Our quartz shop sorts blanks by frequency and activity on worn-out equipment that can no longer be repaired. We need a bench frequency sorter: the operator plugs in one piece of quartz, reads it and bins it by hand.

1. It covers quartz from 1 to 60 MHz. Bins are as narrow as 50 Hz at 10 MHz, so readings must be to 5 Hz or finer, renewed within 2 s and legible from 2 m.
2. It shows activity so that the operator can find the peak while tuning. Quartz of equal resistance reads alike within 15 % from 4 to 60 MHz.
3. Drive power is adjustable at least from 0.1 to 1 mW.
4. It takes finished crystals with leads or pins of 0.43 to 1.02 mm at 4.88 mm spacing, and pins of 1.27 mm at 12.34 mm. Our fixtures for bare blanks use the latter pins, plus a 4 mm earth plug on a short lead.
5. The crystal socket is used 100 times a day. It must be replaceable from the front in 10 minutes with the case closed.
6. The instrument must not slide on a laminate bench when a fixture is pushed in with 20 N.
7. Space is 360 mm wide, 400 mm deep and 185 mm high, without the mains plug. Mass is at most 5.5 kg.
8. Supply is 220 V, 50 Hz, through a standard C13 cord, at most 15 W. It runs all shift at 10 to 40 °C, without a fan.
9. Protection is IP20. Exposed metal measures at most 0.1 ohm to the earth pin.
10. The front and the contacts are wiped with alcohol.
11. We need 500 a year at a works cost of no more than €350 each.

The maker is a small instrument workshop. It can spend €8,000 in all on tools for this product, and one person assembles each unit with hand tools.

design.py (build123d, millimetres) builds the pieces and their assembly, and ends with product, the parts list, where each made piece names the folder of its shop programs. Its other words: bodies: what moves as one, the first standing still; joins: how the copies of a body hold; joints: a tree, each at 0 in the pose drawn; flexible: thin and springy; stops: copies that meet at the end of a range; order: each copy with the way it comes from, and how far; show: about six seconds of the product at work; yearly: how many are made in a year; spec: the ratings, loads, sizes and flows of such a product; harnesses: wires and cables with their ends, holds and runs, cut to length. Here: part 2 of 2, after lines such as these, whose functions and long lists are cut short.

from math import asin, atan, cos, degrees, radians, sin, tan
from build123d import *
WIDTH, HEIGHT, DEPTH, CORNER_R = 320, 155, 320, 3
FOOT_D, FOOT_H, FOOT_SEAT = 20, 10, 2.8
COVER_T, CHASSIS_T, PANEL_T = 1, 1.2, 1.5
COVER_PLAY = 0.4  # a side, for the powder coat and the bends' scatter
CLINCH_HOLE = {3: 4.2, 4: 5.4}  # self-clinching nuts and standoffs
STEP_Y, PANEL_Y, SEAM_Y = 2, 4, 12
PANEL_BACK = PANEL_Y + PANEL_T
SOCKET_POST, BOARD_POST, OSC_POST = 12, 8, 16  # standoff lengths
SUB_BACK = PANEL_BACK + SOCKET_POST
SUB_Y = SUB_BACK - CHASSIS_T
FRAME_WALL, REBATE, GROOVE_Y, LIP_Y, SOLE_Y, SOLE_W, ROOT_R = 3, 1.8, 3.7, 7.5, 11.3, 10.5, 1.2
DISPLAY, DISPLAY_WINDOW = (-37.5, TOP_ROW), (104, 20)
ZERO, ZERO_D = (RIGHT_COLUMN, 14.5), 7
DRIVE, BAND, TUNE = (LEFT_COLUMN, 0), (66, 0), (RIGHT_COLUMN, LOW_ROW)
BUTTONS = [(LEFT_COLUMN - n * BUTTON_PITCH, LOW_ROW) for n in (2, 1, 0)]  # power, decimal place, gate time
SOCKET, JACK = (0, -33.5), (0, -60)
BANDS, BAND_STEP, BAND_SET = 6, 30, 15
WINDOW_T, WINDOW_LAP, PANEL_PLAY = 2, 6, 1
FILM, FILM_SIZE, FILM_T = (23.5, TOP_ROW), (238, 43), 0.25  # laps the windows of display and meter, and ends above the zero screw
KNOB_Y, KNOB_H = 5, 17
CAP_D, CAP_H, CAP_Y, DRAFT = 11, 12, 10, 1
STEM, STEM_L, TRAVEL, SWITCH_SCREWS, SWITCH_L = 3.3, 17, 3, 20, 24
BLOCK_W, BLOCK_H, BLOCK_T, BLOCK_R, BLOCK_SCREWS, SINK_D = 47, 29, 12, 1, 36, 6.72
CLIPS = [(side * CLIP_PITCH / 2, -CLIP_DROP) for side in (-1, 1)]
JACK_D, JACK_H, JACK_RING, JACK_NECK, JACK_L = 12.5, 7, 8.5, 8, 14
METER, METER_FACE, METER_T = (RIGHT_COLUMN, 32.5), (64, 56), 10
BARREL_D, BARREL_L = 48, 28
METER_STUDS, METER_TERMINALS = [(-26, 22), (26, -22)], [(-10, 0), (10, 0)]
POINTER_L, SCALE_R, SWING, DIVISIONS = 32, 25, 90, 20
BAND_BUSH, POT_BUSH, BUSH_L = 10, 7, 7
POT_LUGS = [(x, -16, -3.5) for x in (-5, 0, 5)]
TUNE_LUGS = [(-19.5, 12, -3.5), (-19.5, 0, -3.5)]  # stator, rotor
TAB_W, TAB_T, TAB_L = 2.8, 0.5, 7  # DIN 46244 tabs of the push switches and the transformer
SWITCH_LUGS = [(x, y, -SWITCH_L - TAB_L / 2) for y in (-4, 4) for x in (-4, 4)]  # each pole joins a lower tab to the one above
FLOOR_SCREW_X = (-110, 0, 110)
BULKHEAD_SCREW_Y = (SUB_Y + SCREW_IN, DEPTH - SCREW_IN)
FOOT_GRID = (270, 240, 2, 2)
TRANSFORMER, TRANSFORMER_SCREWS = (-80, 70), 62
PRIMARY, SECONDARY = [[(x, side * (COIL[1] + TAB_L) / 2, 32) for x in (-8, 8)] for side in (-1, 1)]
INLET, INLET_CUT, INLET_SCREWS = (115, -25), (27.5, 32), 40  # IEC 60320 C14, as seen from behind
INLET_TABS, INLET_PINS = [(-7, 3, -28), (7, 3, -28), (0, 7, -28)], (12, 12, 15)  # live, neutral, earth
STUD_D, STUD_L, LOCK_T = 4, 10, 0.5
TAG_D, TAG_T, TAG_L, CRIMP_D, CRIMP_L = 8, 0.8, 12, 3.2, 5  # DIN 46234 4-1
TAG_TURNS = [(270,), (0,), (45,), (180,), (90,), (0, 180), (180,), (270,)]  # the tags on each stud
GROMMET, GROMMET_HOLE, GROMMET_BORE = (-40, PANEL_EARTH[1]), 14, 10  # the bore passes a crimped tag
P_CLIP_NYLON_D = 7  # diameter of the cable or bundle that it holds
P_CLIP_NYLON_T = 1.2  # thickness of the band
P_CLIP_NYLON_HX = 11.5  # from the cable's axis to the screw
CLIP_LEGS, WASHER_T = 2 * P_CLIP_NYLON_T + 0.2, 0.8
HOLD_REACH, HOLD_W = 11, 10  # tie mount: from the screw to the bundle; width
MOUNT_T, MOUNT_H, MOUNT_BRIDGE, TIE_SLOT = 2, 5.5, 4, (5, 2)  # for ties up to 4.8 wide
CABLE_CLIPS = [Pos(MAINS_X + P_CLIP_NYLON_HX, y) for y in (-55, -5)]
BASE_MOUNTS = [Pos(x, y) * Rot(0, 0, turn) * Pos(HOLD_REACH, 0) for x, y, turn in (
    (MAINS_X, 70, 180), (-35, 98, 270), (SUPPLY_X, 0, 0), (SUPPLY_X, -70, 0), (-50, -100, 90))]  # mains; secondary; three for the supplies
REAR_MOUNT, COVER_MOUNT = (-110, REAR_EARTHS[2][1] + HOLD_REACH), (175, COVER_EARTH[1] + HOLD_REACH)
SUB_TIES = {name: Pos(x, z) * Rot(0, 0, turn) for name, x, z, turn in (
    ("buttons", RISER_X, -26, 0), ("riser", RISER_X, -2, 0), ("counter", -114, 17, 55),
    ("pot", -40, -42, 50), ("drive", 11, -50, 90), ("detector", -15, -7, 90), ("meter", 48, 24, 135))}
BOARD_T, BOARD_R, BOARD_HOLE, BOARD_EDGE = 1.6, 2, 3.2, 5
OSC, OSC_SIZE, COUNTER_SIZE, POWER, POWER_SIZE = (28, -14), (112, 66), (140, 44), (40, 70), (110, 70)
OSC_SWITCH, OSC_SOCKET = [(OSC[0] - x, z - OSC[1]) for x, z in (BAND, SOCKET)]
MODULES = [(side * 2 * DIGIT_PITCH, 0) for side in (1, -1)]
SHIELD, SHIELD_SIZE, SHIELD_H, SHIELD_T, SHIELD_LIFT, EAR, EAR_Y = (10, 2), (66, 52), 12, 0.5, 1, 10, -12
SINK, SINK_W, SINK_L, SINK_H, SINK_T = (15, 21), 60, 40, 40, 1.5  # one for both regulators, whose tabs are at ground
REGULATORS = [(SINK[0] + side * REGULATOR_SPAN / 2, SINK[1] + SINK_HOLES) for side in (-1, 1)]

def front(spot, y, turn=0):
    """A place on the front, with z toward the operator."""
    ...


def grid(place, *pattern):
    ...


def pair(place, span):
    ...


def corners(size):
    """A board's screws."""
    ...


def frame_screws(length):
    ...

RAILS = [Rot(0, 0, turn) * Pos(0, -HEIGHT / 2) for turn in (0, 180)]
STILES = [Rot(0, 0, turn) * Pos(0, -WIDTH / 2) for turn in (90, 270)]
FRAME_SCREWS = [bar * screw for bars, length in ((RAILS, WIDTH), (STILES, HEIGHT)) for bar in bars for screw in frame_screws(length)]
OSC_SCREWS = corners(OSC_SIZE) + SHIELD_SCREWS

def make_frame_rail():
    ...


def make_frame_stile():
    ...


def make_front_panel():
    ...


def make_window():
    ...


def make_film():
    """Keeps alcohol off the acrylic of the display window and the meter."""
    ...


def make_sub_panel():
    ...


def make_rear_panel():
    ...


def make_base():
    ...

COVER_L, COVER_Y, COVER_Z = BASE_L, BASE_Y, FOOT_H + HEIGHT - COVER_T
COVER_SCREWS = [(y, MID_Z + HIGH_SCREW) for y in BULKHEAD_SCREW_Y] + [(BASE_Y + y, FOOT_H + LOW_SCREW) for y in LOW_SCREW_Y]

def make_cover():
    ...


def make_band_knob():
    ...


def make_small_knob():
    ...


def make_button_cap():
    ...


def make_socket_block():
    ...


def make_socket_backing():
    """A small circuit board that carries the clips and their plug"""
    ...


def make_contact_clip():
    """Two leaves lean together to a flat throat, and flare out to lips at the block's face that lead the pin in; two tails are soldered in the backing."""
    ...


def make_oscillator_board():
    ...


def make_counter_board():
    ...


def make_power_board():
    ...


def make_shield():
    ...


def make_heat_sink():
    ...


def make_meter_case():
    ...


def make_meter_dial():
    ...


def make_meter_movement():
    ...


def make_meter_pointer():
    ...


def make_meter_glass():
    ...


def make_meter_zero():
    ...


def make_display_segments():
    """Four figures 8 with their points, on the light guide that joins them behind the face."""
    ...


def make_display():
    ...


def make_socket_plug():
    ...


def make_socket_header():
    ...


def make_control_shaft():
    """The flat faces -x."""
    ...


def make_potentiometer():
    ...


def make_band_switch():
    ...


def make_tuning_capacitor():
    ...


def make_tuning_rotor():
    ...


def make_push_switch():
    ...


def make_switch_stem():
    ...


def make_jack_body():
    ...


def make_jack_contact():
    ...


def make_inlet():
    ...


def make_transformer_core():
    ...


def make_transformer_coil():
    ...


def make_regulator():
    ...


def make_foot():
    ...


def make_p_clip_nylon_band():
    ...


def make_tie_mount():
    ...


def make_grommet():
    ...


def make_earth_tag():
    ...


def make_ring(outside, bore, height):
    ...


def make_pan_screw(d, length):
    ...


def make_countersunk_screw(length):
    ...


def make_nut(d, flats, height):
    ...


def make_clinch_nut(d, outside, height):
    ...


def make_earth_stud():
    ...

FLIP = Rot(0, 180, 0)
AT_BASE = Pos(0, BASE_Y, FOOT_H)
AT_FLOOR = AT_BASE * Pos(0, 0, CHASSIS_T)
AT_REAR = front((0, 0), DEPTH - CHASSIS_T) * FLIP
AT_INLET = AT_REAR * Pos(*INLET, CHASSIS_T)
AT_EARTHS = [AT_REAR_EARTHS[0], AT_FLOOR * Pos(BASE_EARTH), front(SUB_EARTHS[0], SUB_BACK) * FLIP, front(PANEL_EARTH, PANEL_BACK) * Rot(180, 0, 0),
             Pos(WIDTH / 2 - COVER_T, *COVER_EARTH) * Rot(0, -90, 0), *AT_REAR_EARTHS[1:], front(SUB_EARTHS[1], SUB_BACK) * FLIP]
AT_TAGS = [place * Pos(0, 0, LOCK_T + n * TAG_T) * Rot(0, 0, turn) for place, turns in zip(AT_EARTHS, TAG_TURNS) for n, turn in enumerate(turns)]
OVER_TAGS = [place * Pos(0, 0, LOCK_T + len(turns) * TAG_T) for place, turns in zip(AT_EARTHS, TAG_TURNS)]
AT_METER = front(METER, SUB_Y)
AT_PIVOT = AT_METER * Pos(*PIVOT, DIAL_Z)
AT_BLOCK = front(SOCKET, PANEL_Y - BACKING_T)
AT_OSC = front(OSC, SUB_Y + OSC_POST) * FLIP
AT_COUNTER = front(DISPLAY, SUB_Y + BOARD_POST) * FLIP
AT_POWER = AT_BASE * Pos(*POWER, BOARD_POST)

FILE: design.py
AT_TRANSFORMER = AT_FLOOR * Pos(TRANSFORMER)
AT_SWITCHES = [front(button, SUB_BACK) for button in BUTTONS]
AT_KNOBS = [front(DRIVE, KNOB_Y, 90), front(TUNE, KNOB_Y, 90), front(BAND, KNOB_Y, BAND_SET)]
AT_MODULES = [AT_COUNTER * Pos(module) * FLIP for module in MODULES]
AT_REGULATORS = [AT_POWER * Pos(*spot, BOARD_T) for spot in REGULATORS]
AT_CABLE_CLIPS, AT_BASE_MOUNTS = [[AT_FLOOR * place for place in places] for places in (CABLE_CLIPS, BASE_MOUNTS)]
AT_STUD_MOUNTS = [AT_REAR * Pos(REAR_MOUNT) * Rot(180, 0, 0) * Rot(0, 0, -90), Pos(WIDTH / 2 - COVER_T, *COVER_MOUNT) * Rot(0, -90, 0)]
AT_MOUNTS = AT_BASE_MOUNTS + AT_STUD_MOUNTS
AT_GROMMET = front(GROMMET, SUB_Y + CHASSIS_T / 2)
AT_FRAME = front((0, 0), SUB_Y)
AT_FEET = grid(AT_BASE, *FOOT_GRID)
AT_TRANSFORMER_FEET = pair(AT_TRANSFORMER, TRANSFORMER_SCREWS)
AT_FLOOR_SCREWS = [Pos(x, y, FOOT_H) * FLIP for y in BULKHEAD_SCREW_Y for x in FLOOR_SCREW_X]
AT_COVER_SCREWS = [Pos(side * WIDTH / 2, y, z) * Rot(0, side * 90, 0) for y, z in COVER_SCREWS for side in (-1, 1)]
AT_SHORT_POSTS = [board * screw for board, size in ((AT_COUNTER, COUNTER_SIZE), (AT_POWER, POWER_SIZE)) for screw in corners(size)]
AT_LONG_POSTS = [AT_OSC * screw for screw in OSC_SCREWS]

if __name__ == "__main__":
    m3_screw, m4_screw = make_pan_screw(3, 6), make_pan_screw(4, 6)
    m3_clinch, m4_clinch, m3_nut = make_clinch_nut(3, 6.3, 1.5), make_clinch_nut(4, 7.9, 2), make_nut(3, 5.5, 2.4)
    cap, shaft = make_button_cap(), make_control_shaft()
    assembly = Compound(children=[
        AT_BASE * make_base(),  # Base-1
        Pos(0, COVER_Y, COVER_Z) * make_cover(),  # Cover-1
        AT_REAR * make_rear_panel(),  # Rear panel-1
        front((0, 0), SUB_BACK) * make_sub_panel(),  # Sub panel-1
        front((0, 0), PANEL_BACK) * make_front_panel(),  # Front panel-1
        *[AT_FRAME * place * make_frame_rail() for place in RAILS],  # Frame rail
        *[AT_FRAME * place * make_frame_stile() for place in STILES],  # Frame stile
        front(FILM, PANEL_BACK + FILM_T) * make_film(),  # Film-1
        front(DISPLAY, PANEL_BACK + FILM_T + WINDOW_T) * make_window(),  # Window-1
        *[place * make_small_knob() for place in AT_KNOBS[:2]],  # Small knob
        AT_KNOBS[2] * make_band_knob(),  # Band knob-1
        front(BUTTONS[0], CAP_Y) * cap,  # Red button-1
        *[front(button, CAP_Y) * cap for button in BUTTONS[1:]],  # Grey button
        AT_BLOCK * make_socket_block(),  # Socket block-1
        front(SOCKET, PANEL_Y) * make_socket_backing(),  # Socket backing-1
        *[AT_BLOCK * Pos(spot) * make_contact_clip() for spot in CLIPS],  # Contact clip
        front(SOCKET, PANEL_Y) * FLIP * make_socket_plug(),  # Socket plug-1
        AT_OSC * Pos(OSC_SOCKET) * FLIP * make_socket_header(),  # Socket header-1
        AT_OSC * make_oscillator_board(),  # Oscillator board-1
        AT_OSC * Pos(*SHIELD, BOARD_T + SHIELD_LIFT + SHIELD_H) * FLIP * make_shield(),  # Shield-1
        AT_COUNTER * make_counter_board(),  # Counter board-1
        AT_POWER * make_power_board(),  # Power board-1
        AT_POWER * Pos(*SINK, BOARD_T) * make_heat_sink(),  # Heat sink-1
        AT_REGULATORS[0] * Pos(0, 0, SINK_T) * make_regulator(),  # Regulator 5 V-1
        AT_REGULATORS[1] * Pos(0, 0, SINK_T) * make_regulator(),  # Regulator 9 V-1
        *[place * make_display() for place in AT_MODULES],  # Display
        *[place * make_display_segments() for place in AT_MODULES],  # LED segments
        AT_METER * make_meter_case(),  # Meter case-1
        AT_METER * make_meter_dial(),  # Meter dial-1
        AT_METER * make_meter_glass(),  # Meter glass-1
        AT_PIVOT * make_meter_movement(),  # Meter movement-1
        AT_PIVOT * Rot(0, 0, 90 + SWING / 2) * make_meter_pointer(),  # Meter pointer-1
        front(ZERO, SUB_Y - METER_T) * make_meter_zero(),  # Meter zero-1
        front(DRIVE, SUB_BACK) * make_potentiometer(),  # Potentiometer-1
        front(DRIVE, SUB_BACK, 90) * shaft,  # Potentiometer shaft-1
        front(BAND, SUB_BACK) * make_band_switch(),  # Band switch-1
        front(BAND, SUB_BACK, BAND_SET) * shaft,  # Band switch shaft-1
        front(TUNE, SUB_BACK) * make_tuning_capacitor(),  # Tuning capacitor-1
        front(TUNE, SUB_BACK, 90) * make_tuning_rotor(),  # Tuning rotor-1
        *[place * make_push_switch() for place in AT_SWITCHES],  # Push switch
        *[place * make_switch_stem() for place in AT_SWITCHES],  # Switch stem
        front(JACK, PANEL_Y) * make_jack_body(),  # Jack-1
        front(JACK, PANEL_Y) * make_jack_contact(),  # Jack contact-1
        AT_INLET * make_inlet(),  # Mains inlet-1
        AT_TRANSFORMER * make_transformer_core(),  # Transformer core-1
        AT_TRANSFORMER * make_transformer_coil(),  # Transformer coil-1
        *[place * make_foot() for place in AT_FEET],  # Foot
        *[place * Pos(0, 0, -FOOT_SEAT) * make_ring(10.6, 4.3, 1) for place in AT_FEET],  # Foot washer
        *[place * Pos(-P_CLIP_NYLON_HX, 0) * make_p_clip_nylon_band() for place in AT_CABLE_CLIPS],  # Cable clip
        *[place * Pos(0, 0, CLIP_LEGS) * make_ring(9, 4.3, WASHER_T) for place in AT_CABLE_CLIPS],  # Clip washer
        *[place * Pos(0, 0, CLIP_LEGS + WASHER_T) * make_pan_screw(4, 8) for place in AT_CABLE_CLIPS],  # Clip screw
        *[place * make_tie_mount() for place in AT_MOUNTS],  # Tie mount
        *[place * Pos(0, 0, -t) * make_earth_stud() for place, t in zip(AT_STUD_MOUNTS, (CHASSIS_T, COVER_T))],  # Clip stud
        *[place * Pos(0, 0, MOUNT_T) * make_nut(4, 7, 3.2) for place in AT_STUD_MOUNTS],  # Clip nut
        AT_GROMMET * make_grommet(),  # Grommet-1
        *[place * Pos(0, 0, -t) * make_earth_stud() for place, t in zip(AT_EARTHS, 3 * [CHASSIS_T] + [PANEL_T, COVER_T] + 3 * [CHASSIS_T])],  # Earth stud
        *[place * make_ring(8, 4.3, LOCK_T) for place in AT_EARTHS + OVER_TAGS],  # Earth washer
        *[place * make_earth_tag() for place in AT_TAGS],  # Earth tag
        *[place * Pos(0, 0, LOCK_T) * make_nut(4, 7, 3.2) for place in OVER_TAGS],  # Earth nut
        front(DRIVE, SUB_Y) * make_nut(POT_BUSH, 10, 2),  # Bush nut M7-1
        *[front(spot, SUB_Y) * make_nut(BAND_BUSH, 12, 2) for spot in (BAND, TUNE)],  # Bush nut M10
        front(JACK, PANEL_BACK) * FLIP * make_nut(JACK_NECK, 10, 2),  # Jack nut-1
        *[AT_METER * Pos(*stud, -CHASSIS_T) * FLIP * m3_nut for stud in METER_STUDS],  # Meter nut
        *[place * Pos(0, 0, -BOARD_T) * FLIP * make_ring(7, 3.2, LOCK_T) for place in AT_REGULATORS],  # Sink washer
        *[place * Pos(0, 0, -BOARD_T - LOCK_T) * FLIP * m3_nut for place in AT_REGULATORS],  # Sink nut
        *[place * Pos(0, 0, SINK_T + 1.3) * make_pan_screw(3, 8) for place in AT_REGULATORS],  # Sink screw
        *[place * m3_screw for place in AT_FLOOR_SCREWS],  # Floor screw
        *[place * Pos(0, 0, -2 * CHASSIS_T) * FLIP * m3_clinch for place in AT_FLOOR_SCREWS],  # Floor nut
        *[place * m3_screw for place in AT_COVER_SCREWS],  # Cover screw
        *[place * Pos(0, 0, -COVER_T - COVER_PLAY - CHASSIS_T) * FLIP * m3_clinch for place in AT_COVER_SCREWS],  # Cover nut
        *[front((0, 0), SUB_BACK) * place * FLIP * m3_screw for place in FRAME_SCREWS],  # Frame screw
        *[place * m3_screw for button in BUTTONS for place in pair(front(button, SUB_Y), SWITCH_SCREWS)],  # Switch screw
        *[place * make_countersunk_screw(20) for place in pair(AT_BLOCK * Pos(0, 0, BLOCK_T), BLOCK_SCREWS)],  # Socket screw
        *[place * make_ring(CLINCH_HOLE[3], 3, SOCKET_POST) for place in pair(front(SOCKET, SUB_BACK), BLOCK_SCREWS)],  # Socket standoff
        *[place * Pos(0, 0, -BOARD_POST) * make_ring(CLINCH_HOLE[3], 3, BOARD_POST) for place in AT_SHORT_POSTS],  # Short standoff
        *[place * Pos(0, 0, -OSC_POST) * make_ring(CLINCH_HOLE[3], 3, OSC_POST) for place in AT_LONG_POSTS],  # Long standoff
        *[place * Pos(0, 0, BOARD_T) * m3_screw for place in AT_LONG_POSTS[:4] + AT_SHORT_POSTS],  # Board screw
        *[place * Pos(0, 0, BOARD_T + SHIELD_T) * m3_screw for place in AT_LONG_POSTS[4:]],  # Shield screw
        *[place * Pos(0, 0, 3) * make_countersunk_screw(8) for place in pair(AT_INLET, INLET_SCREWS)],  # Inlet screw
        *[place * Pos(0, 0, -CHASSIS_T) * FLIP * m3_clinch for place in pair(AT_INLET, INLET_SCREWS)],  # Inlet nut
        *[place * Pos(0, 0, -FOOT_SEAT) * FLIP * make_pan_screw(4, 8) for place in AT_FEET],  # Foot screw
        *[place * Pos(0, 0, CHASSIS_T) * m4_clinch for place in AT_FEET],  # Foot nut
        *[place * Pos(0, 0, 1) * m4_screw for place in AT_TRANSFORMER_FEET],  # Base screw
        *[place * Pos(0, 0, MOUNT_T) * m4_screw for place in AT_BASE_MOUNTS],  # Base screw
        *[place * Pos(0, 0, -CHASSIS_T) * FLIP * m4_clinch for place in AT_TRANSFORMER_FEET + AT_BASE_MOUNTS + AT_CABLE_CLIPS],  # Base nut
    ])


# ---------------------------------------------------------------- wiring

FORE, AFT, UP, DOWN, LEFT, RIGHT = [0, -1, 0], [0, 1, 0], [0, 0, 1], [0, 0, -1], [-1, 0, 0], [1, 0, 0]
MAINS_WIRE, EARTH_WIRE = "0.75 mm2", "0.75 mm2 green-yellow"  # H05V-K, 300/500 V
SUPPLY_WIRE, SIGNAL_WIRE, JACK_WIRE = "AWG22", "AWG24", "AWG20"  # UL 1007
# The controls are wired on the bare sub-panel and plugged once the boards are on; the rest waits until the chassis stands
CONTROLS_ON, BOARDS_ON, CHASSIS_UP = "Switch screw-6", "Shield screw-2", "Floor screw-6"


def point(place, *spot):
    return (place * Pos(*spot)).position


def on_board(board, ref, **more):
    return {"board": f"{board} board-1", "ref": ref, **more}


def lugs(copy, by, place, spots, out, **more):
    """A bought unit's terminals, numbered as their spots. Receptacles are fully insulated, and soldered lugs have shrink sleeves"""
    pins = [point(place, *spot) for spot in spots]
    return {"on": copy, "by": by, "at": list(sum(pins, Vector()) / len(pins)), "out": out, "pins": {str(n): list(pin) for n, pin in enumerate(pins, 1)}, **more}


def tag(n, stud):
    """A crimped tag, which is fast once its stud's nut is on."""
    place = AT_TAGS[n - 1]
    return {"on": f"Earth stud-{stud}", "drawn": f"Earth tag-{n}", "by": "ring M4", "after": f"Earth nut-{stud}",
            "at": list(point(place, TAG_L, 0, CRIMP_D / 2)), "out": list(Plane(place).x_dir)}


def hold(place, *spot, **more):
    return {"at": list(point(place, *spot)), "along": list(Plane(place).y_dir), **more}


def on_trunk(clip, y, **more):
    return hold(AT_CABLE_CLIPS[clip - 1], -P_CLIP_NYLON_HX, y, P_CLIP_NYLON_T + P_CLIP_NYLON_D / 2, **more)


def mount(n, bundle, after=CHASSIS_UP):
    return hold(AT_MOUNTS[n - 1], -HOLD_REACH, 0, MOUNT_H + bundle / 2, tie=f"Tie mount-{n}", after=after)


def bridge(name, bundle):
    return hold(front((0, 0), SUB_BACK) * SUB_TIES[name], 0, 0, -bundle / 2, tie="Sub panel-1")


def twisted(*via):
    return {"via": list(via), "cover": "twisted"}


def sleeved(*via):
    return {"via": list(via), "cover": "sleeve"}


def pin_for_pin(start, end, size, amps, colours):
    return [[net, f"{start}.{n}", f"{end}.{n}", f"{size} {colour}", amps] for n, (net, colour) in enumerate(colours.items(), 1)]


def bond(name, via, holds=None, **ends):
    """An earth lead, which starts at the stud that is tightened first."""
    start, end = ends
    return {"name": f"{name} earth", "after": ends[start]["after"], "ends": ends, "holds": holds or {},
            "runs": [[start, *via, end]], "wires": [["PE", f"{start}.1", f"{end}.1", EARTH_WIRE]]}


HARNESSES = [
    # Inlet to switch and back to the transformer, sleeved, along the left side; the sub-panel's earth goes with them
    {"name": "Mains", "after": "Earth nut-6",
     "ends": {"inlet": lugs("Mains inlet-1", "spade 4.8", AT_INLET, INLET_TABS[:2], FORE),
              "switch": lugs("Push switch-1", "spade 2.8", AT_SWITCHES[0], SWITCH_LUGS, AFT, after=CHASSIS_UP),  # browns on one pole, blues on the other
              "primary": lugs("Transformer coil-1", "spade 2.8", AT_TRANSFORMER, PRIMARY, FORE, after=CHASSIS_UP),
              "rear panel": tag(6, 6), "sub-panel": tag(9, 8)},
     "holds": {"tie": mount(1, 5.5), "front fork": on_trunk(1, -12), "rear fork": on_trunk(2, 12),
               **{f"clip {n}": on_trunk(n, 0, by=f"Cable clip-{n}", after=f"Clip screw-{n}") for n in (1, 2)}},
     "runs": [sleeved("inlet", 78, "tie", 64, "rear fork", 12, "clip 2", 50, "clip 1", 12, "front fork", 52, "switch"), sleeved("rear fork", 78, "primary"),
              ["rear panel", 110, "tie"], ["front fork", 102, [-113, 55, 32], "sub-panel"]],
     "wires": [["L", "inlet.1", "switch.2", f"{MAINS_WIRE} brown", 0.1], ["N", "inlet.2", "switch.1", f"{MAINS_WIRE} blue", 0.1],
               ["L_ON", "switch.4", "primary.2", f"{MAINS_WIRE} brown", 0.1], ["N_ON", "switch.3", "primary.1", f"{MAINS_WIRE} blue", 0.1],
               ["PE", "rear panel.1", "sub-panel.1", EARTH_WIRE]]},
    bond("Inlet", [105, [-85, 290, 92], [-112, 272, 82]], rear=tag(1, 1), inlet=lugs("Mains inlet-1", "spade 4.8", AT_INLET, INLET_TABS[2:], FORE)),
    bond("Base", [65], rear=tag(7, 6), base=tag(2, 2)),
    bond("Panel", [86, *[list(point(AT_GROMMET, *spot)) for spot in ((10, 0, 9), (0, 0, 4), (0, 0, -6), (-3, -14.5, -13.5))]], front=tag(4, 4), sub=tag(3, 3)),
    # The cover lifts clear and lies on its side by the case with its lead on; shut, the bight hangs clear of seams, screws and heat sink
    bond("Cover", [34, "rear tie", 210, [128, 285, 100], [130, 230, 62], "cover tie", 34],
         {"rear tie": mount(6, 2.5, "Earth nut-7"), "cover tie": mount(7, 2.5, "Earth nut-5")}, rear=tag(8, 7), cover=tag(5, 5)),
    {"name": "Secondary", "after": "Board screw-12",
     "ends": {"winding": lugs("Transformer coil-1", "solder", AT_TRANSFORMER * Pos(0, TAB_L / 2), SECONDARY, DOWN), "power": on_board("Power", "J1")},
     "holds": {"tails": hold(AT_TRANSFORMER * Pos(6, 24, 14) * Rot(0, 45, -90)), "tie": mount(2, 3, "Board screw-12")},
     "runs": [["winding", 20, "tails"], twisted("tails", 41, "tie", 58, "power")],
     "wires": pin_for_pin("winding", "power", SUPPLY_WIRE, 0.6, {"AC1": "yellow", "AC2": "yellow"})},
    # Each supply has its own return; the counter's keeps to the floor until it is past the oscillator
    {"name": "Supplies and buttons", "after": CONTROLS_ON,
     "ends": {"5V": on_board("Power", "J2", after=CHASSIS_UP), "counter": on_board("Counter", "J1", after=BOARDS_ON),
              "9V": on_board("Power", "J3", after=CHASSIS_UP), "oscillator": on_board("Oscillator", "J1", after=CHASSIS_UP),
              "key 1": on_board("Counter", "J3", after=BOARDS_ON), "key 2": on_board("Counter", "J4", after=BOARDS_ON),
              "decimal": lugs("Push switch-2", "solder", AT_SWITCHES[1], SWITCH_LUGS[1::2], RIGHT),
              "gate": lugs("Push switch-3", "solder", AT_SWITCHES[2], SWITCH_LUGS[::2], LEFT)},
     "holds": {"rear tie": mount(3, 4), "front tie": mount(4, 4), "left tie": mount(5, 3),
               "low tie": bridge("buttons", 4.5), "high tie": bridge("riser", 4.5), "counter tie": bridge("counter", 3)},
     "runs": [twisted("5V", 62, "rear tie", 70, "front tie", 114, "left tie", 80, "low tie", 24, "high tie", 46, "counter tie", 55, "counter"),
              twisted("9V", 68, "rear tie"), twisted("front tie", 68, "oscillator"),
              twisted("decimal", 44, "low tie"), twisted("gate", 44, "low tie"), twisted("high tie", 52, "key 1"), twisted("high tie", 50, "key 2")],
     "wires": [*pin_for_pin("5V", "counter", SUPPLY_WIRE, 0.3, {"+5V": "red", "GND": "black"}),
               *pin_for_pin("9V", "oscillator", SUPPLY_WIRE, 0.1, {"+9V": "orange", "GND": "black"}),
               *pin_for_pin("key 1", "decimal", SIGNAL_WIRE, 0.001, {"KEY1": "grey", "GND": "black"}),
               *pin_for_pin("key 2", "gate", SIGNAL_WIRE, 0.001, {"KEY2": "white", "GND": "black"})]},
    {"name": "Drive", "after": CONTROLS_ON,
     "ends": {"pot": lugs("Potentiometer-1", "solder", front(DRIVE, SUB_BACK) * Pos(0, -2), POT_LUGS, DOWN), "oscillator": on_board("Oscillator", "RV1", after=BOARDS_ON)},
     "holds": {"pot tie": bridge("pot", 3), "plug tie": bridge("drive", 3)},
     "runs": [twisted("pot", 33, "pot tie", 53, "plug tie", 62, [26, 35, 31], "oscillator")],
     "wires": pin_for_pin("oscillator", "pot", SIGNAL_WIRE, 0.002, {"LOW": "black", "WIPER": "white", "HIGH": "red"})},
    # The meter's pair passes in front of the oscillator's ground plane
    {"name": "Meter", "after": CONTROLS_ON,
     "ends": {"meter": lugs("Meter case-1", "solder", AT_METER * Pos(0, 0, -BARREL_L - 5), METER_TERMINALS, AFT), "oscillator": on_board("Oscillator", "J2", after=BOARDS_ON)},
     "holds": {"tails": hold(AT_METER * Pos(-9, 3, -BARREL_L - 23) * Rot(0, 0, 90)), "meter tie": bridge("meter", 3), "plug tie": bridge("detector", 3)},
     "runs": [["meter", 22, "tails"], twisted("tails", 82, "meter tie", 73, "plug tie", 60, [-36, 35, 80], "oscillator")],
     "wires": pin_for_pin("oscillator", "meter", SIGNAL_WIRE, 0.0001, {"METER": "red", "AMP": "black"})},
    # The tank's leads are short and apart, and bear the iron
    {"name": "Tuning", "after": "Socket header-1",
     "ends": {"oscillator": on_board("Oscillator", "J6", out=FORE),
              **{name: lugs("Tuning capacitor-1", "solder", front(TUNE, SUB_BACK) * Pos(-1.5, 0), [spot], AFT, after=BOARDS_ON) for name, spot in zip(("stator", "rotor"), TUNE_LUGS)}},
     "runs": [["oscillator", 16, "stator"], ["oscillator", 25, "rotor"]],
     "wires": [["TUNE", "oscillator.1", "stator.1", f"{SIGNAL_WIRE} PTFE white", 0.02], ["GND", "oscillator.2", "rotor.1", f"{SIGNAL_WIRE} PTFE black", 0.02]]},
    {"name": "Jack", "after": "Socket header-1",
     "ends": {"oscillator": on_board("Oscillator", "J5"),
              "jack": lugs("Jack contact-1", "spade 4.8", front(JACK, PANEL_Y), [(0, 0, -JACK_L - 4)], AFT, row=RIGHT, after="Socket screw-2")},
     "runs": [["oscillator", 42, "jack"]],
     "wires": pin_for_pin("oscillator", "jack", JACK_WIRE, 0.01, {"GND": "black"})},
    # The count is twisted with its ground; the lead works either way round
    {"name": "Signal", "after": BOARDS_ON,
     "ends": {"oscillator": on_board("Oscillator", "J3"), "counter": on_board("Counter", "J2")},
     "runs": [twisted("oscillator", 70, "counter")],
     "wires": pin_for_pin("oscillator", "counter", SIGNAL_WIRE, 0.005, {"OUT>IN": "white", "GND": "black", "ALIVE": "grey"})},
]


# ---------------------------------------------------------------- product

CASE_PAINT, FRAME_PAINT, KNOB_GREY = "#dadbd6 paint", "#b9bbb8 paint", "#cfd0cc plastic"
METER_UNIT = "moving-coil panel meter 64 x 56, 3 V DC at 100 uA"
DISPLAY_UNIT = "four-digit LED display 14.2 mm, red, common cathode, on socket strips"
POT_UNIT = "carbon potentiometer 1k linear, 0.125 W, 6 mm D shaft, M7 bush"
BAND_UNIT = "wafer switch 2 poles 6 ways, 30 degree detents, 6 mm D shaft, M10 bush"
TUNE_UNIT = "air variable capacitor 10 to 200 pF, friction bearing, 6 mm D shaft, M10 bush"
SWITCH_UNIT = "latching push switch, 2 poles, 250 V 4 A, spring return, M3 ears"
JACK_UNIT = "4 mm banana socket with raised head, M8 neck"
TRANSFORMER_UNIT = "safety transformer EI 48, 220 V to 12 V, 10 VA, with thermal fuse"
FOOT_UNIT = "screw-on rubber foot 20 x 10 with steel washer"


def made(folder, material, finish, **more):
    return {"folder": folder, "material": material, "finish": finish, **more}


def bought(name, material, finish, grams, *threads):
    return {"bought": name, "material": material, "finish": finish, "grams": grams, "threads": list(threads)}


def thread(male, d, pitch, z0, z1, spot=(0, 0)):
    return {"male": male, "d": d, "pitch": pitch, "from": [*spot, z0], "to": [*spot, z1]}


def frame_threads(length):
    return [thread(False, 3, 0.5, 0, SUB_Y - SOLE_Y, tuple(screw.position)[:2]) for screw in frame_screws(length)]


def bush_nut(d, flats):
    return bought(f"thin panel nut M{d}x0.75, hexagon {flats}, 2 thick, brass", "brass", "nickel", 0.8, thread(False, d, 0.75, 0, 2))


def copies(name, *numbers):
    return [f"{name}-{n}" for n in numbers]


def put(way, *names, travel=40):
    return {"put": list(names), "from": way, "travel": travel}


def control(name, kind, place, low, high, **more):
    return {"name": name, "type": kind, "on": "case", "moves": name, "at": list(place.position), "axis": AFT, "range": [low, high], **more}


# Self-clinching parts of each sheet, by the side that they are pressed in from; each has a head, and a groove that the sheet flows into
CLINCHED = {
    "Sub panel-1": [(UP, copies("Floor nut", 1, 2, 3)), (RIGHT, ["Cover nut-1"]), (LEFT, ["Cover nut-2"]),
                    (AFT, copies("Socket standoff", 1, 2)),
                    (FORE, copies("Short standoff", 1, 2, 3, 4) + copies("Long standoff", *range(1, 7)) + copies("Earth stud", 3, 8))],
    "Rear panel-1": [(UP, copies("Floor nut", 4, 5, 6)), (RIGHT, ["Cover nut-3"]), (LEFT, ["Cover nut-4"]), (FORE, copies("Inlet nut", 1, 2)), (AFT, copies("Earth stud", 1, 6, 7) + ["Clip stud-1"])],
    "Base-1": [(UP, copies("Foot nut", 1, 2, 3, 4)), (RIGHT, copies("Cover nut", 5, 7)), (LEFT, copies("Cover nut", 6, 8)),
               (DOWN, copies("Base nut", *range(1, 10)) + copies("Short standoff", 5, 6, 7, 8) + ["Earth stud-2"])],
    "Front panel-1": [(FORE, ["Earth stud-4"])],
    "Cover-1": [(RIGHT, ["Earth stud-5", "Clip stud-2"])],
}


def clinch(sheet):
    return [{"put": [sheet]}, *[put(way, *names, travel=20) for way, names in CLINCHED[sheet]]]


def earth_steps(n, way):
    before = sum(map(len, TAG_TURNS[:n - 1]))
    tags = copies("Earth tag", *[before + k + 1 for k in range(len(TAG_TURNS[n - 1]))])
    return [put(way, name) for name in (f"Earth washer-{n}", *tags, f"Earth washer-{n + len(AT_EARTHS)}", f"Earth nut-{n}")]


KNOBS = {"Small knob-1": "Potentiometer shaft-1", "Small knob-2": "Tuning rotor-1", "Band knob-1": "Band switch shaft-1",
         "Red button-1": "Switch stem-1", "Grey button-1": "Switch stem-2", "Grey button-2": "Switch stem-3"}

product = {
    "name": "Quartz crystal blank frequency sorter",
    "yearly": 500,
    "pieces": {
        "Base": made("base", "steel DC01", CASE_PAINT),
        "Cover": made("cover", "steel DC01", CASE_PAINT),
        "Rear panel": made("rear_panel", "steel DC01", CASE_PAINT),
        "Sub panel": made("sub_panel", "steel DC01", "zinc steel"),
        "Front panel": made("front_panel", "aluminium 5052-H32", "#c6b6bc paint"),
        **{f"Frame {bar}": made(f"frame_{bar}", "aluminium 6063-T6", FRAME_PAINT, threads=frame_threads(length)) for bar, length in (("rail", WIDTH), ("stile", HEIGHT))},
        "Film": made("film", "polyester (PET)", "clear"),
        "Window": made("window", "acrylic", "#26262c clear"),
        "Small knob": bought("push-on control knob for shaft 6 mm D, 15 x 17, skirt 20, grey", "ABS", KNOB_GREY, 3.8),
        "Band knob": bought("push-on control knob for shaft 6 mm D, 26 x 17, grey", "ABS", KNOB_GREY, 4),
        "Red button": bought("round switch cap 11 x 12 for a 3.3 mm square stem, red", "ABS", "#d0141e plastic", 0.9),
        "Grey button": bought("round switch cap 11 x 12 for a 3.3 mm square stem, grey", "ABS", KNOB_GREY, 0.9),
        "Socket block": made("socket_block", "acetal (POM)", "black plastic"),
        "Socket backing": made("socket_backing", "FR4", "black plastic"),
        "Contact clip": made("contact_clip", "phosphor bronze", "silver", flexible=True),
        "Socket plug": bought("two-way socket strip for 0.64 square posts, 2.54 pitch, 8.5 high, gilded", "PBT", "black plastic", 0.2),
        "Socket header": bought("board-stacking pin header 1x2, 2.54 mm pitch, stack 19, posts 6, gilded", "brass", "gold", 0.3),
        "Oscillator board": made("oscillator_board", "FR4", "green plastic"),
        "Counter board": made("counter_board", "FR4", "green plastic"),
        "Power board": made("power_board", "FR4", "green plastic"),
        "Shield": made("shield", "steel DC01", "tin"),
        "Heat sink": made("heat_sink", "aluminium 5052-H32", "black anodised aluminium"),
        "Regulator 5 V": bought("voltage regulator L7805, TO-220", "copper", "black plastic", 2),
        "Regulator 9 V": bought("voltage regulator L7809, TO-220", "copper", "black plastic", 2),
        "Display": bought(DISPLAY_UNIT, "PBT", "black plastic", 9),
        "LED segments": bought(DISPLAY_UNIT, "epoxy", "#6a6a70 plastic", 1),
        "Meter case": bought(METER_UNIT, "ABS", "#8d9096 plastic", 45, *[thread(True, 3, 0.5, 0, -8, stud) for stud in METER_STUDS]),
        "Meter dial": bought(METER_UNIT, "aluminium", "#c4dae6 paint", 3),
        "Meter glass": bought(METER_UNIT, "acrylic", "clear", 4),
        "Meter movement": bought(METER_UNIT, "steel", "blackened steel", 8),
        "Meter pointer": bought(METER_UNIT, "aluminium", "black paint", 0.05),
        "Meter zero": bought(METER_UNIT, "acetal", "white plastic", 0.2),
        "Potentiometer": bought(POT_UNIT, "zinc steel", "zinc steel", 6.5, thread(True, POT_BUSH, 0.75, 0.5, BUSH_L)),
        "Potentiometer shaft": bought(POT_UNIT, "aluminium", "aluminium", 1.6),
        "Band switch": bought(BAND_UNIT, "pa6", "black plastic", 9, thread(True, BAND_BUSH, 0.75, 0.5, BUSH_L)),
        "Band switch shaft": bought(BAND_UNIT, "pa6", "white plastic", 0.8),
        "Tuning capacitor": bought(TUNE_UNIT, "brass", "nickel", 45, thread(True, BAND_BUSH, 0.75, 0.5, BUSH_L)),
        "Tuning rotor": bought(TUNE_UNIT, "brass", "nickel", 24),
        "Push switch": bought(SWITCH_UNIT, "zinc steel", "black plastic", 12, *[thread(False, 3, 0.5, 0, -3, (side * SWITCH_SCREWS / 2, 0)) for side in (-1, 1)]),
        "Switch stem": bought(SWITCH_UNIT, "acetal", "white plastic", 0.7),
        "Jack": bought(JACK_UNIT, "pa6", "black plastic", 1.2, thread(True, JACK_NECK, 0.75, -JACK_L, 0)),
        "Jack contact": bought(JACK_UNIT, "brass", "nickel", 2.6),
        "Mains inlet": bought("IEC appliance inlet C14, 10 A, with fuse, screwed, 4.8 mm tabs; fuse link 5 x 20, T 100 mA", "pa6", "black plastic", 18),
        "Transformer core": bought(TRANSFORMER_UNIT, "steel", "zinc steel", 270),
        "Transformer coil": bought(TRANSFORMER_UNIT, "copper", "yellow plastic", 90),
        "Foot": bought(FOOT_UNIT, "rubber", "black rubber", 2.8),
        "Foot washer": bought(FOOT_UNIT, "zinc steel", "zinc steel", 0.6),
        "Cable clip": bought(f"nylon P-clip {P_CLIP_NYLON_D} mm, 10 wide, M4, black", "pa6", "black plastic", 0.7),
        "Tie mount": bought("screw-on cable tie mount 18 x 10, M4, nylon", "pa6", "white plastic", 0.4),
        "Grommet": bought("rubber grommet for a 14 mm hole, 14 x 10, 1.5 mm panel", "rubber", "black rubber", 1) | {"flexible": True},
        "Earth tag": bought("crimp ring terminal M4, DIN 46234 4-1, 0.5-1 mm2", "copper", "tinned", 0.6),
        "Earth washer": bought("serrated lock washer DIN 6798 A 4.3", "spring steel", "zinc steel", 0.2),
        "Bush nut M7": bush_nut(POT_BUSH, 10),
        "Bush nut M10": bush_nut(BAND_BUSH, 12),
        "Jack nut": bush_nut(JACK_NECK, 10),
        "Socket screw": {"bought": "ISO10642 M3x20", "finish": "zinc steel"},
        **{name: {"bought": standard} for standard, names in {
            "ISO7045 M3x6": ["Floor screw", "Cover screw", "Frame screw", "Switch screw", "Board screw", "Shield screw"], "ISO7045 M3x8": ["Sink screw"],
            "ISO7045 M4x8": ["Foot screw", "Clip screw"], "ISO7045 M4x6": ["Base screw"], "ISO7089 M4": ["Clip washer"],
            "ISO10642 M3x8": ["Inlet screw"], "DIN137 M3": ["Sink washer"],
            "ISO4032 M3": ["Meter nut", "Sink nut"], "ISO4032 M4": ["Earth nut", "Clip nut"], f"STUD M{STUD_D}x{STUD_L}": ["Earth stud", "Clip stud"],
            "CLINCH M3": ["Floor nut", "Cover nut", "Inlet nut"], "CLINCH M4": ["Foot nut", "Base nut"],
            f"STANDOFF M3x{BOARD_POST}": ["Short standoff"], f"STANDOFF M3x{OSC_POST}": ["Long standoff"], f"STANDOFF M3x{SOCKET_POST}": ["Socket standoff"],
        }.items() for name in names},
    },

    "bodies": {
        "case": ["Base-1"],
        "drive": ["Potentiometer shaft-1", "Small knob-1"],
        "tune": ["Tuning rotor-1", "Small knob-2"],
        "band": ["Band switch shaft-1", "Band knob-1"],
        "power": ["Switch stem-1", "Red button-1"],
        "decimal": ["Switch stem-2", "Grey button-1"],
        "gate": ["Switch stem-3", "Grey button-2"],
        "pointer": ["Meter pointer-1"],
        "zero": ["Meter zero-1"],
    },
    "joins": [
        *[[name, sheet, "press"] for sheet, sides in CLINCHED.items() for _, names in sides for name in names],
        *[[knob, shaft, "press"] for knob, shaft in KNOBS.items()],
        ["Grommet-1", "Sub panel-1", "snap"],
        ["Film-1", "Front panel-1", "glue"], ["Window-1", "Film-1", "glue"],  # elastic transfer tape
        ["Display-1", "Counter board-1", "solder"], ["Display-2", "Counter board-1", "solder"],
        *[[name, "Socket backing-1", "solder"] for name in ("Contact clip-1", "Contact clip-2", "Socket plug-1")],
        ["Socket header-1", "Oscillator board-1", "solder"], ["Band switch-1", "Oscillator board-1", "solder"],
        ["Regulator 5 V-1", "Power board-1", "solder"], ["Regulator 9 V-1", "Power board-1", "solder"],
    ],
    "joints": [
        control("drive", "hinge", AT_KNOBS[0], -150, 150, holds_by=["Potentiometer shaft-1", "Potentiometer-1"]),
        control("tune", "hinge", AT_KNOBS[1], -90, 90, holds_by=["Tuning rotor-1", "Tuning capacitor-1"]),
        control("band", "hinge", AT_KNOBS[2], -BAND_STEP * (BANDS - 1), 0, holds_by=["Band switch shaft-1", "Band switch-1"]),
        # A button latches a little short of its full travel
        *[control(name, "slide", AT_SWITCHES[n], 0, TRAVEL, holds_by=[f"Switch stem-{n + 1}", f"Push switch-{n + 1}"]) for n, name in enumerate(("power", "decimal", "gate"))],
        control("pointer", "hinge", AT_PIVOT, 0, SWING, holds_by="load"),  # the coil's current against hairsprings
        control("zero", "hinge", front(ZERO, PANEL_Y), -45, 45, holds_by=["Meter zero-1", "Meter glass-1"]),
    ],
    "stops": [{"joint": name, "at": end, "between": [f"Switch stem-{n}", f"Push switch-{n}"]}
              for n, name in enumerate(("power", "decimal", "gate"), 1) for end in (0, TRAVEL)],
    "harnesses": HARNESSES,
    "order": [
        *clinch("Base-1"),
        *[put(DOWN, f"Foot-{n}", f"Foot washer-{n}") for n in (1, 2, 3, 4)],
        put(DOWN, *copies("Foot screw", 1, 2, 3, 4)),
        put(UP, "Transformer core-1", "Transformer coil-1"), put(UP, *copies("Tie mount", *range(1, 6))), put(UP, *copies("Base screw", *range(1, 8))),
        {"group": "supply", "steps": [
            {"put": ["Power board-1"]}, put(UP, "Heat sink-1"), put(UP, "Regulator 5 V-1", "Regulator 9 V-1"),  # on thermal compound
            put(UP, *copies("Sink screw", 1, 2)), put(DOWN, *copies("Sink washer", 1, 2)), put(DOWN, *copies("Sink nut", 1, 2))]},
        put(UP, "@supply"), put(UP, *copies("Board screw", 9, 10, 11, 12)),
        {"group": "counter", "steps": [{"put": ["Counter board-1"]}, *[put(FORE, f"Display-{n}", f"LED segments-{n}") for n in (1, 2)]]},
        # The band switch is soldered once its nut and the board's screws are tight; later the nut is reached through the knob's hole
        {"group": "oscillator", "steps": [{"put": ["Oscillator board-1"]}, put(FORE, "Socket header-1"), put(FORE, "Band switch-1", "Band switch shaft-1")]},
        {"group": "panel", "steps": [
            *clinch("Front panel-1"), *earth_steps(4, AFT), put(AFT, "Film-1"), put(AFT, "Window-1"), put(FORE, "Jack-1", "Jack contact-1"), put(AFT, "Jack nut-1")]},
        {"group": "socket", "steps": [
            {"put": ["Socket backing-1"]}, put(FORE, *copies("Contact clip", 1, 2)), put(AFT, "Socket plug-1"), put(FORE, "Socket block-1")]},
        {"group": "front", "steps": [
            *clinch("Sub panel-1"), put(AFT, "Grommet-1"),
            put(FORE, *[f"Meter {part}-1" for part in ("case", "dial", "glass", "movement", "pointer", "zero")], travel=60), put(AFT, *copies("Meter nut", 1, 2)),
            put(AFT, "Potentiometer-1", "Potentiometer shaft-1"), put(AFT, "Tuning capacitor-1", "Tuning rotor-1"), put(FORE, "Bush nut M7-1", "Bush nut M10-2"),
            *[put(AFT, f"Push switch-{n}", f"Switch stem-{n}") for n in (1, 2, 3)], put(FORE, *copies("Switch screw", *range(1, 7))),
            put(AFT, "@oscillator"), put(FORE, "Bush nut M10-1"),
            put(AFT, "@counter"), put(AFT, *copies("Board screw", *range(1, 9))), put(AFT, "Shield-1"), put(AFT, *copies("Shield screw", 1, 2)),
            put(FORE, "@panel"), put(FORE, "@socket"), put(FORE, *copies("Socket screw", 1, 2)), *earth_steps(3, AFT),
            put(DOWN, "Frame rail-1"), put(UP, "Frame rail-2"), put(AFT, *copies("Frame screw", 1, 2, 3, 4)),
            put(RIGHT, "Frame stile-1"), put(LEFT, "Frame stile-2"), put(AFT, *copies("Frame screw", 5, 6, 7, 8)),
            put(FORE, *KNOBS)]},
        put(FORE, "@front", travel=60),
        {"group": "rear", "steps": [
            *clinch("Rear panel-1"), put(AFT, "Mains inlet-1"), put(AFT, *copies("Inlet screw", 1, 2)), *[step for n in (1, 6, 7) for step in earth_steps(n, FORE)],
            put(FORE, "Tie mount-6"), put(FORE, "Clip nut-1")]},
        put(AFT, "@rear"), put(DOWN, *copies("Floor screw", *range(1, 7))),
        *earth_steps(2, UP), *earth_steps(8, AFT), *[put(UP, *copies(name, 1, 2)) for name in ("Cable clip", "Clip washer", "Clip screw")],
        {"group": "cover", "steps": [*clinch("Cover-1"), put(LEFT, "Tie mount-7"), put(LEFT, "Clip nut-2"), *earth_steps(5, LEFT)]},  # on its side, beside the case
        put(UP, "@cover", travel=HEIGHT), put(LEFT, *copies("Cover screw", 1, 3, 5, 7)), put(RIGHT, *copies("Cover screw", 2, 4, 6, 8)),
    ],
    "show": [
        {"move": {"power": TRAVEL}, "seconds": 0.6}, {"light": True, "seconds": 0.5},
        {"move": {"band": -3 * BAND_STEP}, "seconds": 1.2}, {"move": {"drive": 60, "pointer": 20}, "seconds": 1.2},
        {"move": {"tune": 50, "pointer": 70}, "seconds": 1.5}, {"move": {"gate": TRAVEL}, "seconds": 0.5}, {"move": {"decimal": TRAVEL}, "seconds": 0.5},
    ],
    "spec": {
        "size": [WIDTH + 5, DEPTH + 15, HEIGHT + FOOT_H],  # over screw heads, knobs and inlet
        "volts": 220, "watts": 7, "ip": 20, "range_c": [10, 40],
        "mates": [["Socket block-1", "HC-49/U, HC-25/U and HC-6/U crystal pins"], ["Socket block-1", "plug-in electrode fixture for bare blanks, on HC-6/U pins"],
                  ["Jack contact-1", "4 mm banana plug"], ["Mains inlet-1", "IEC 60320 C14"]],
    },
}
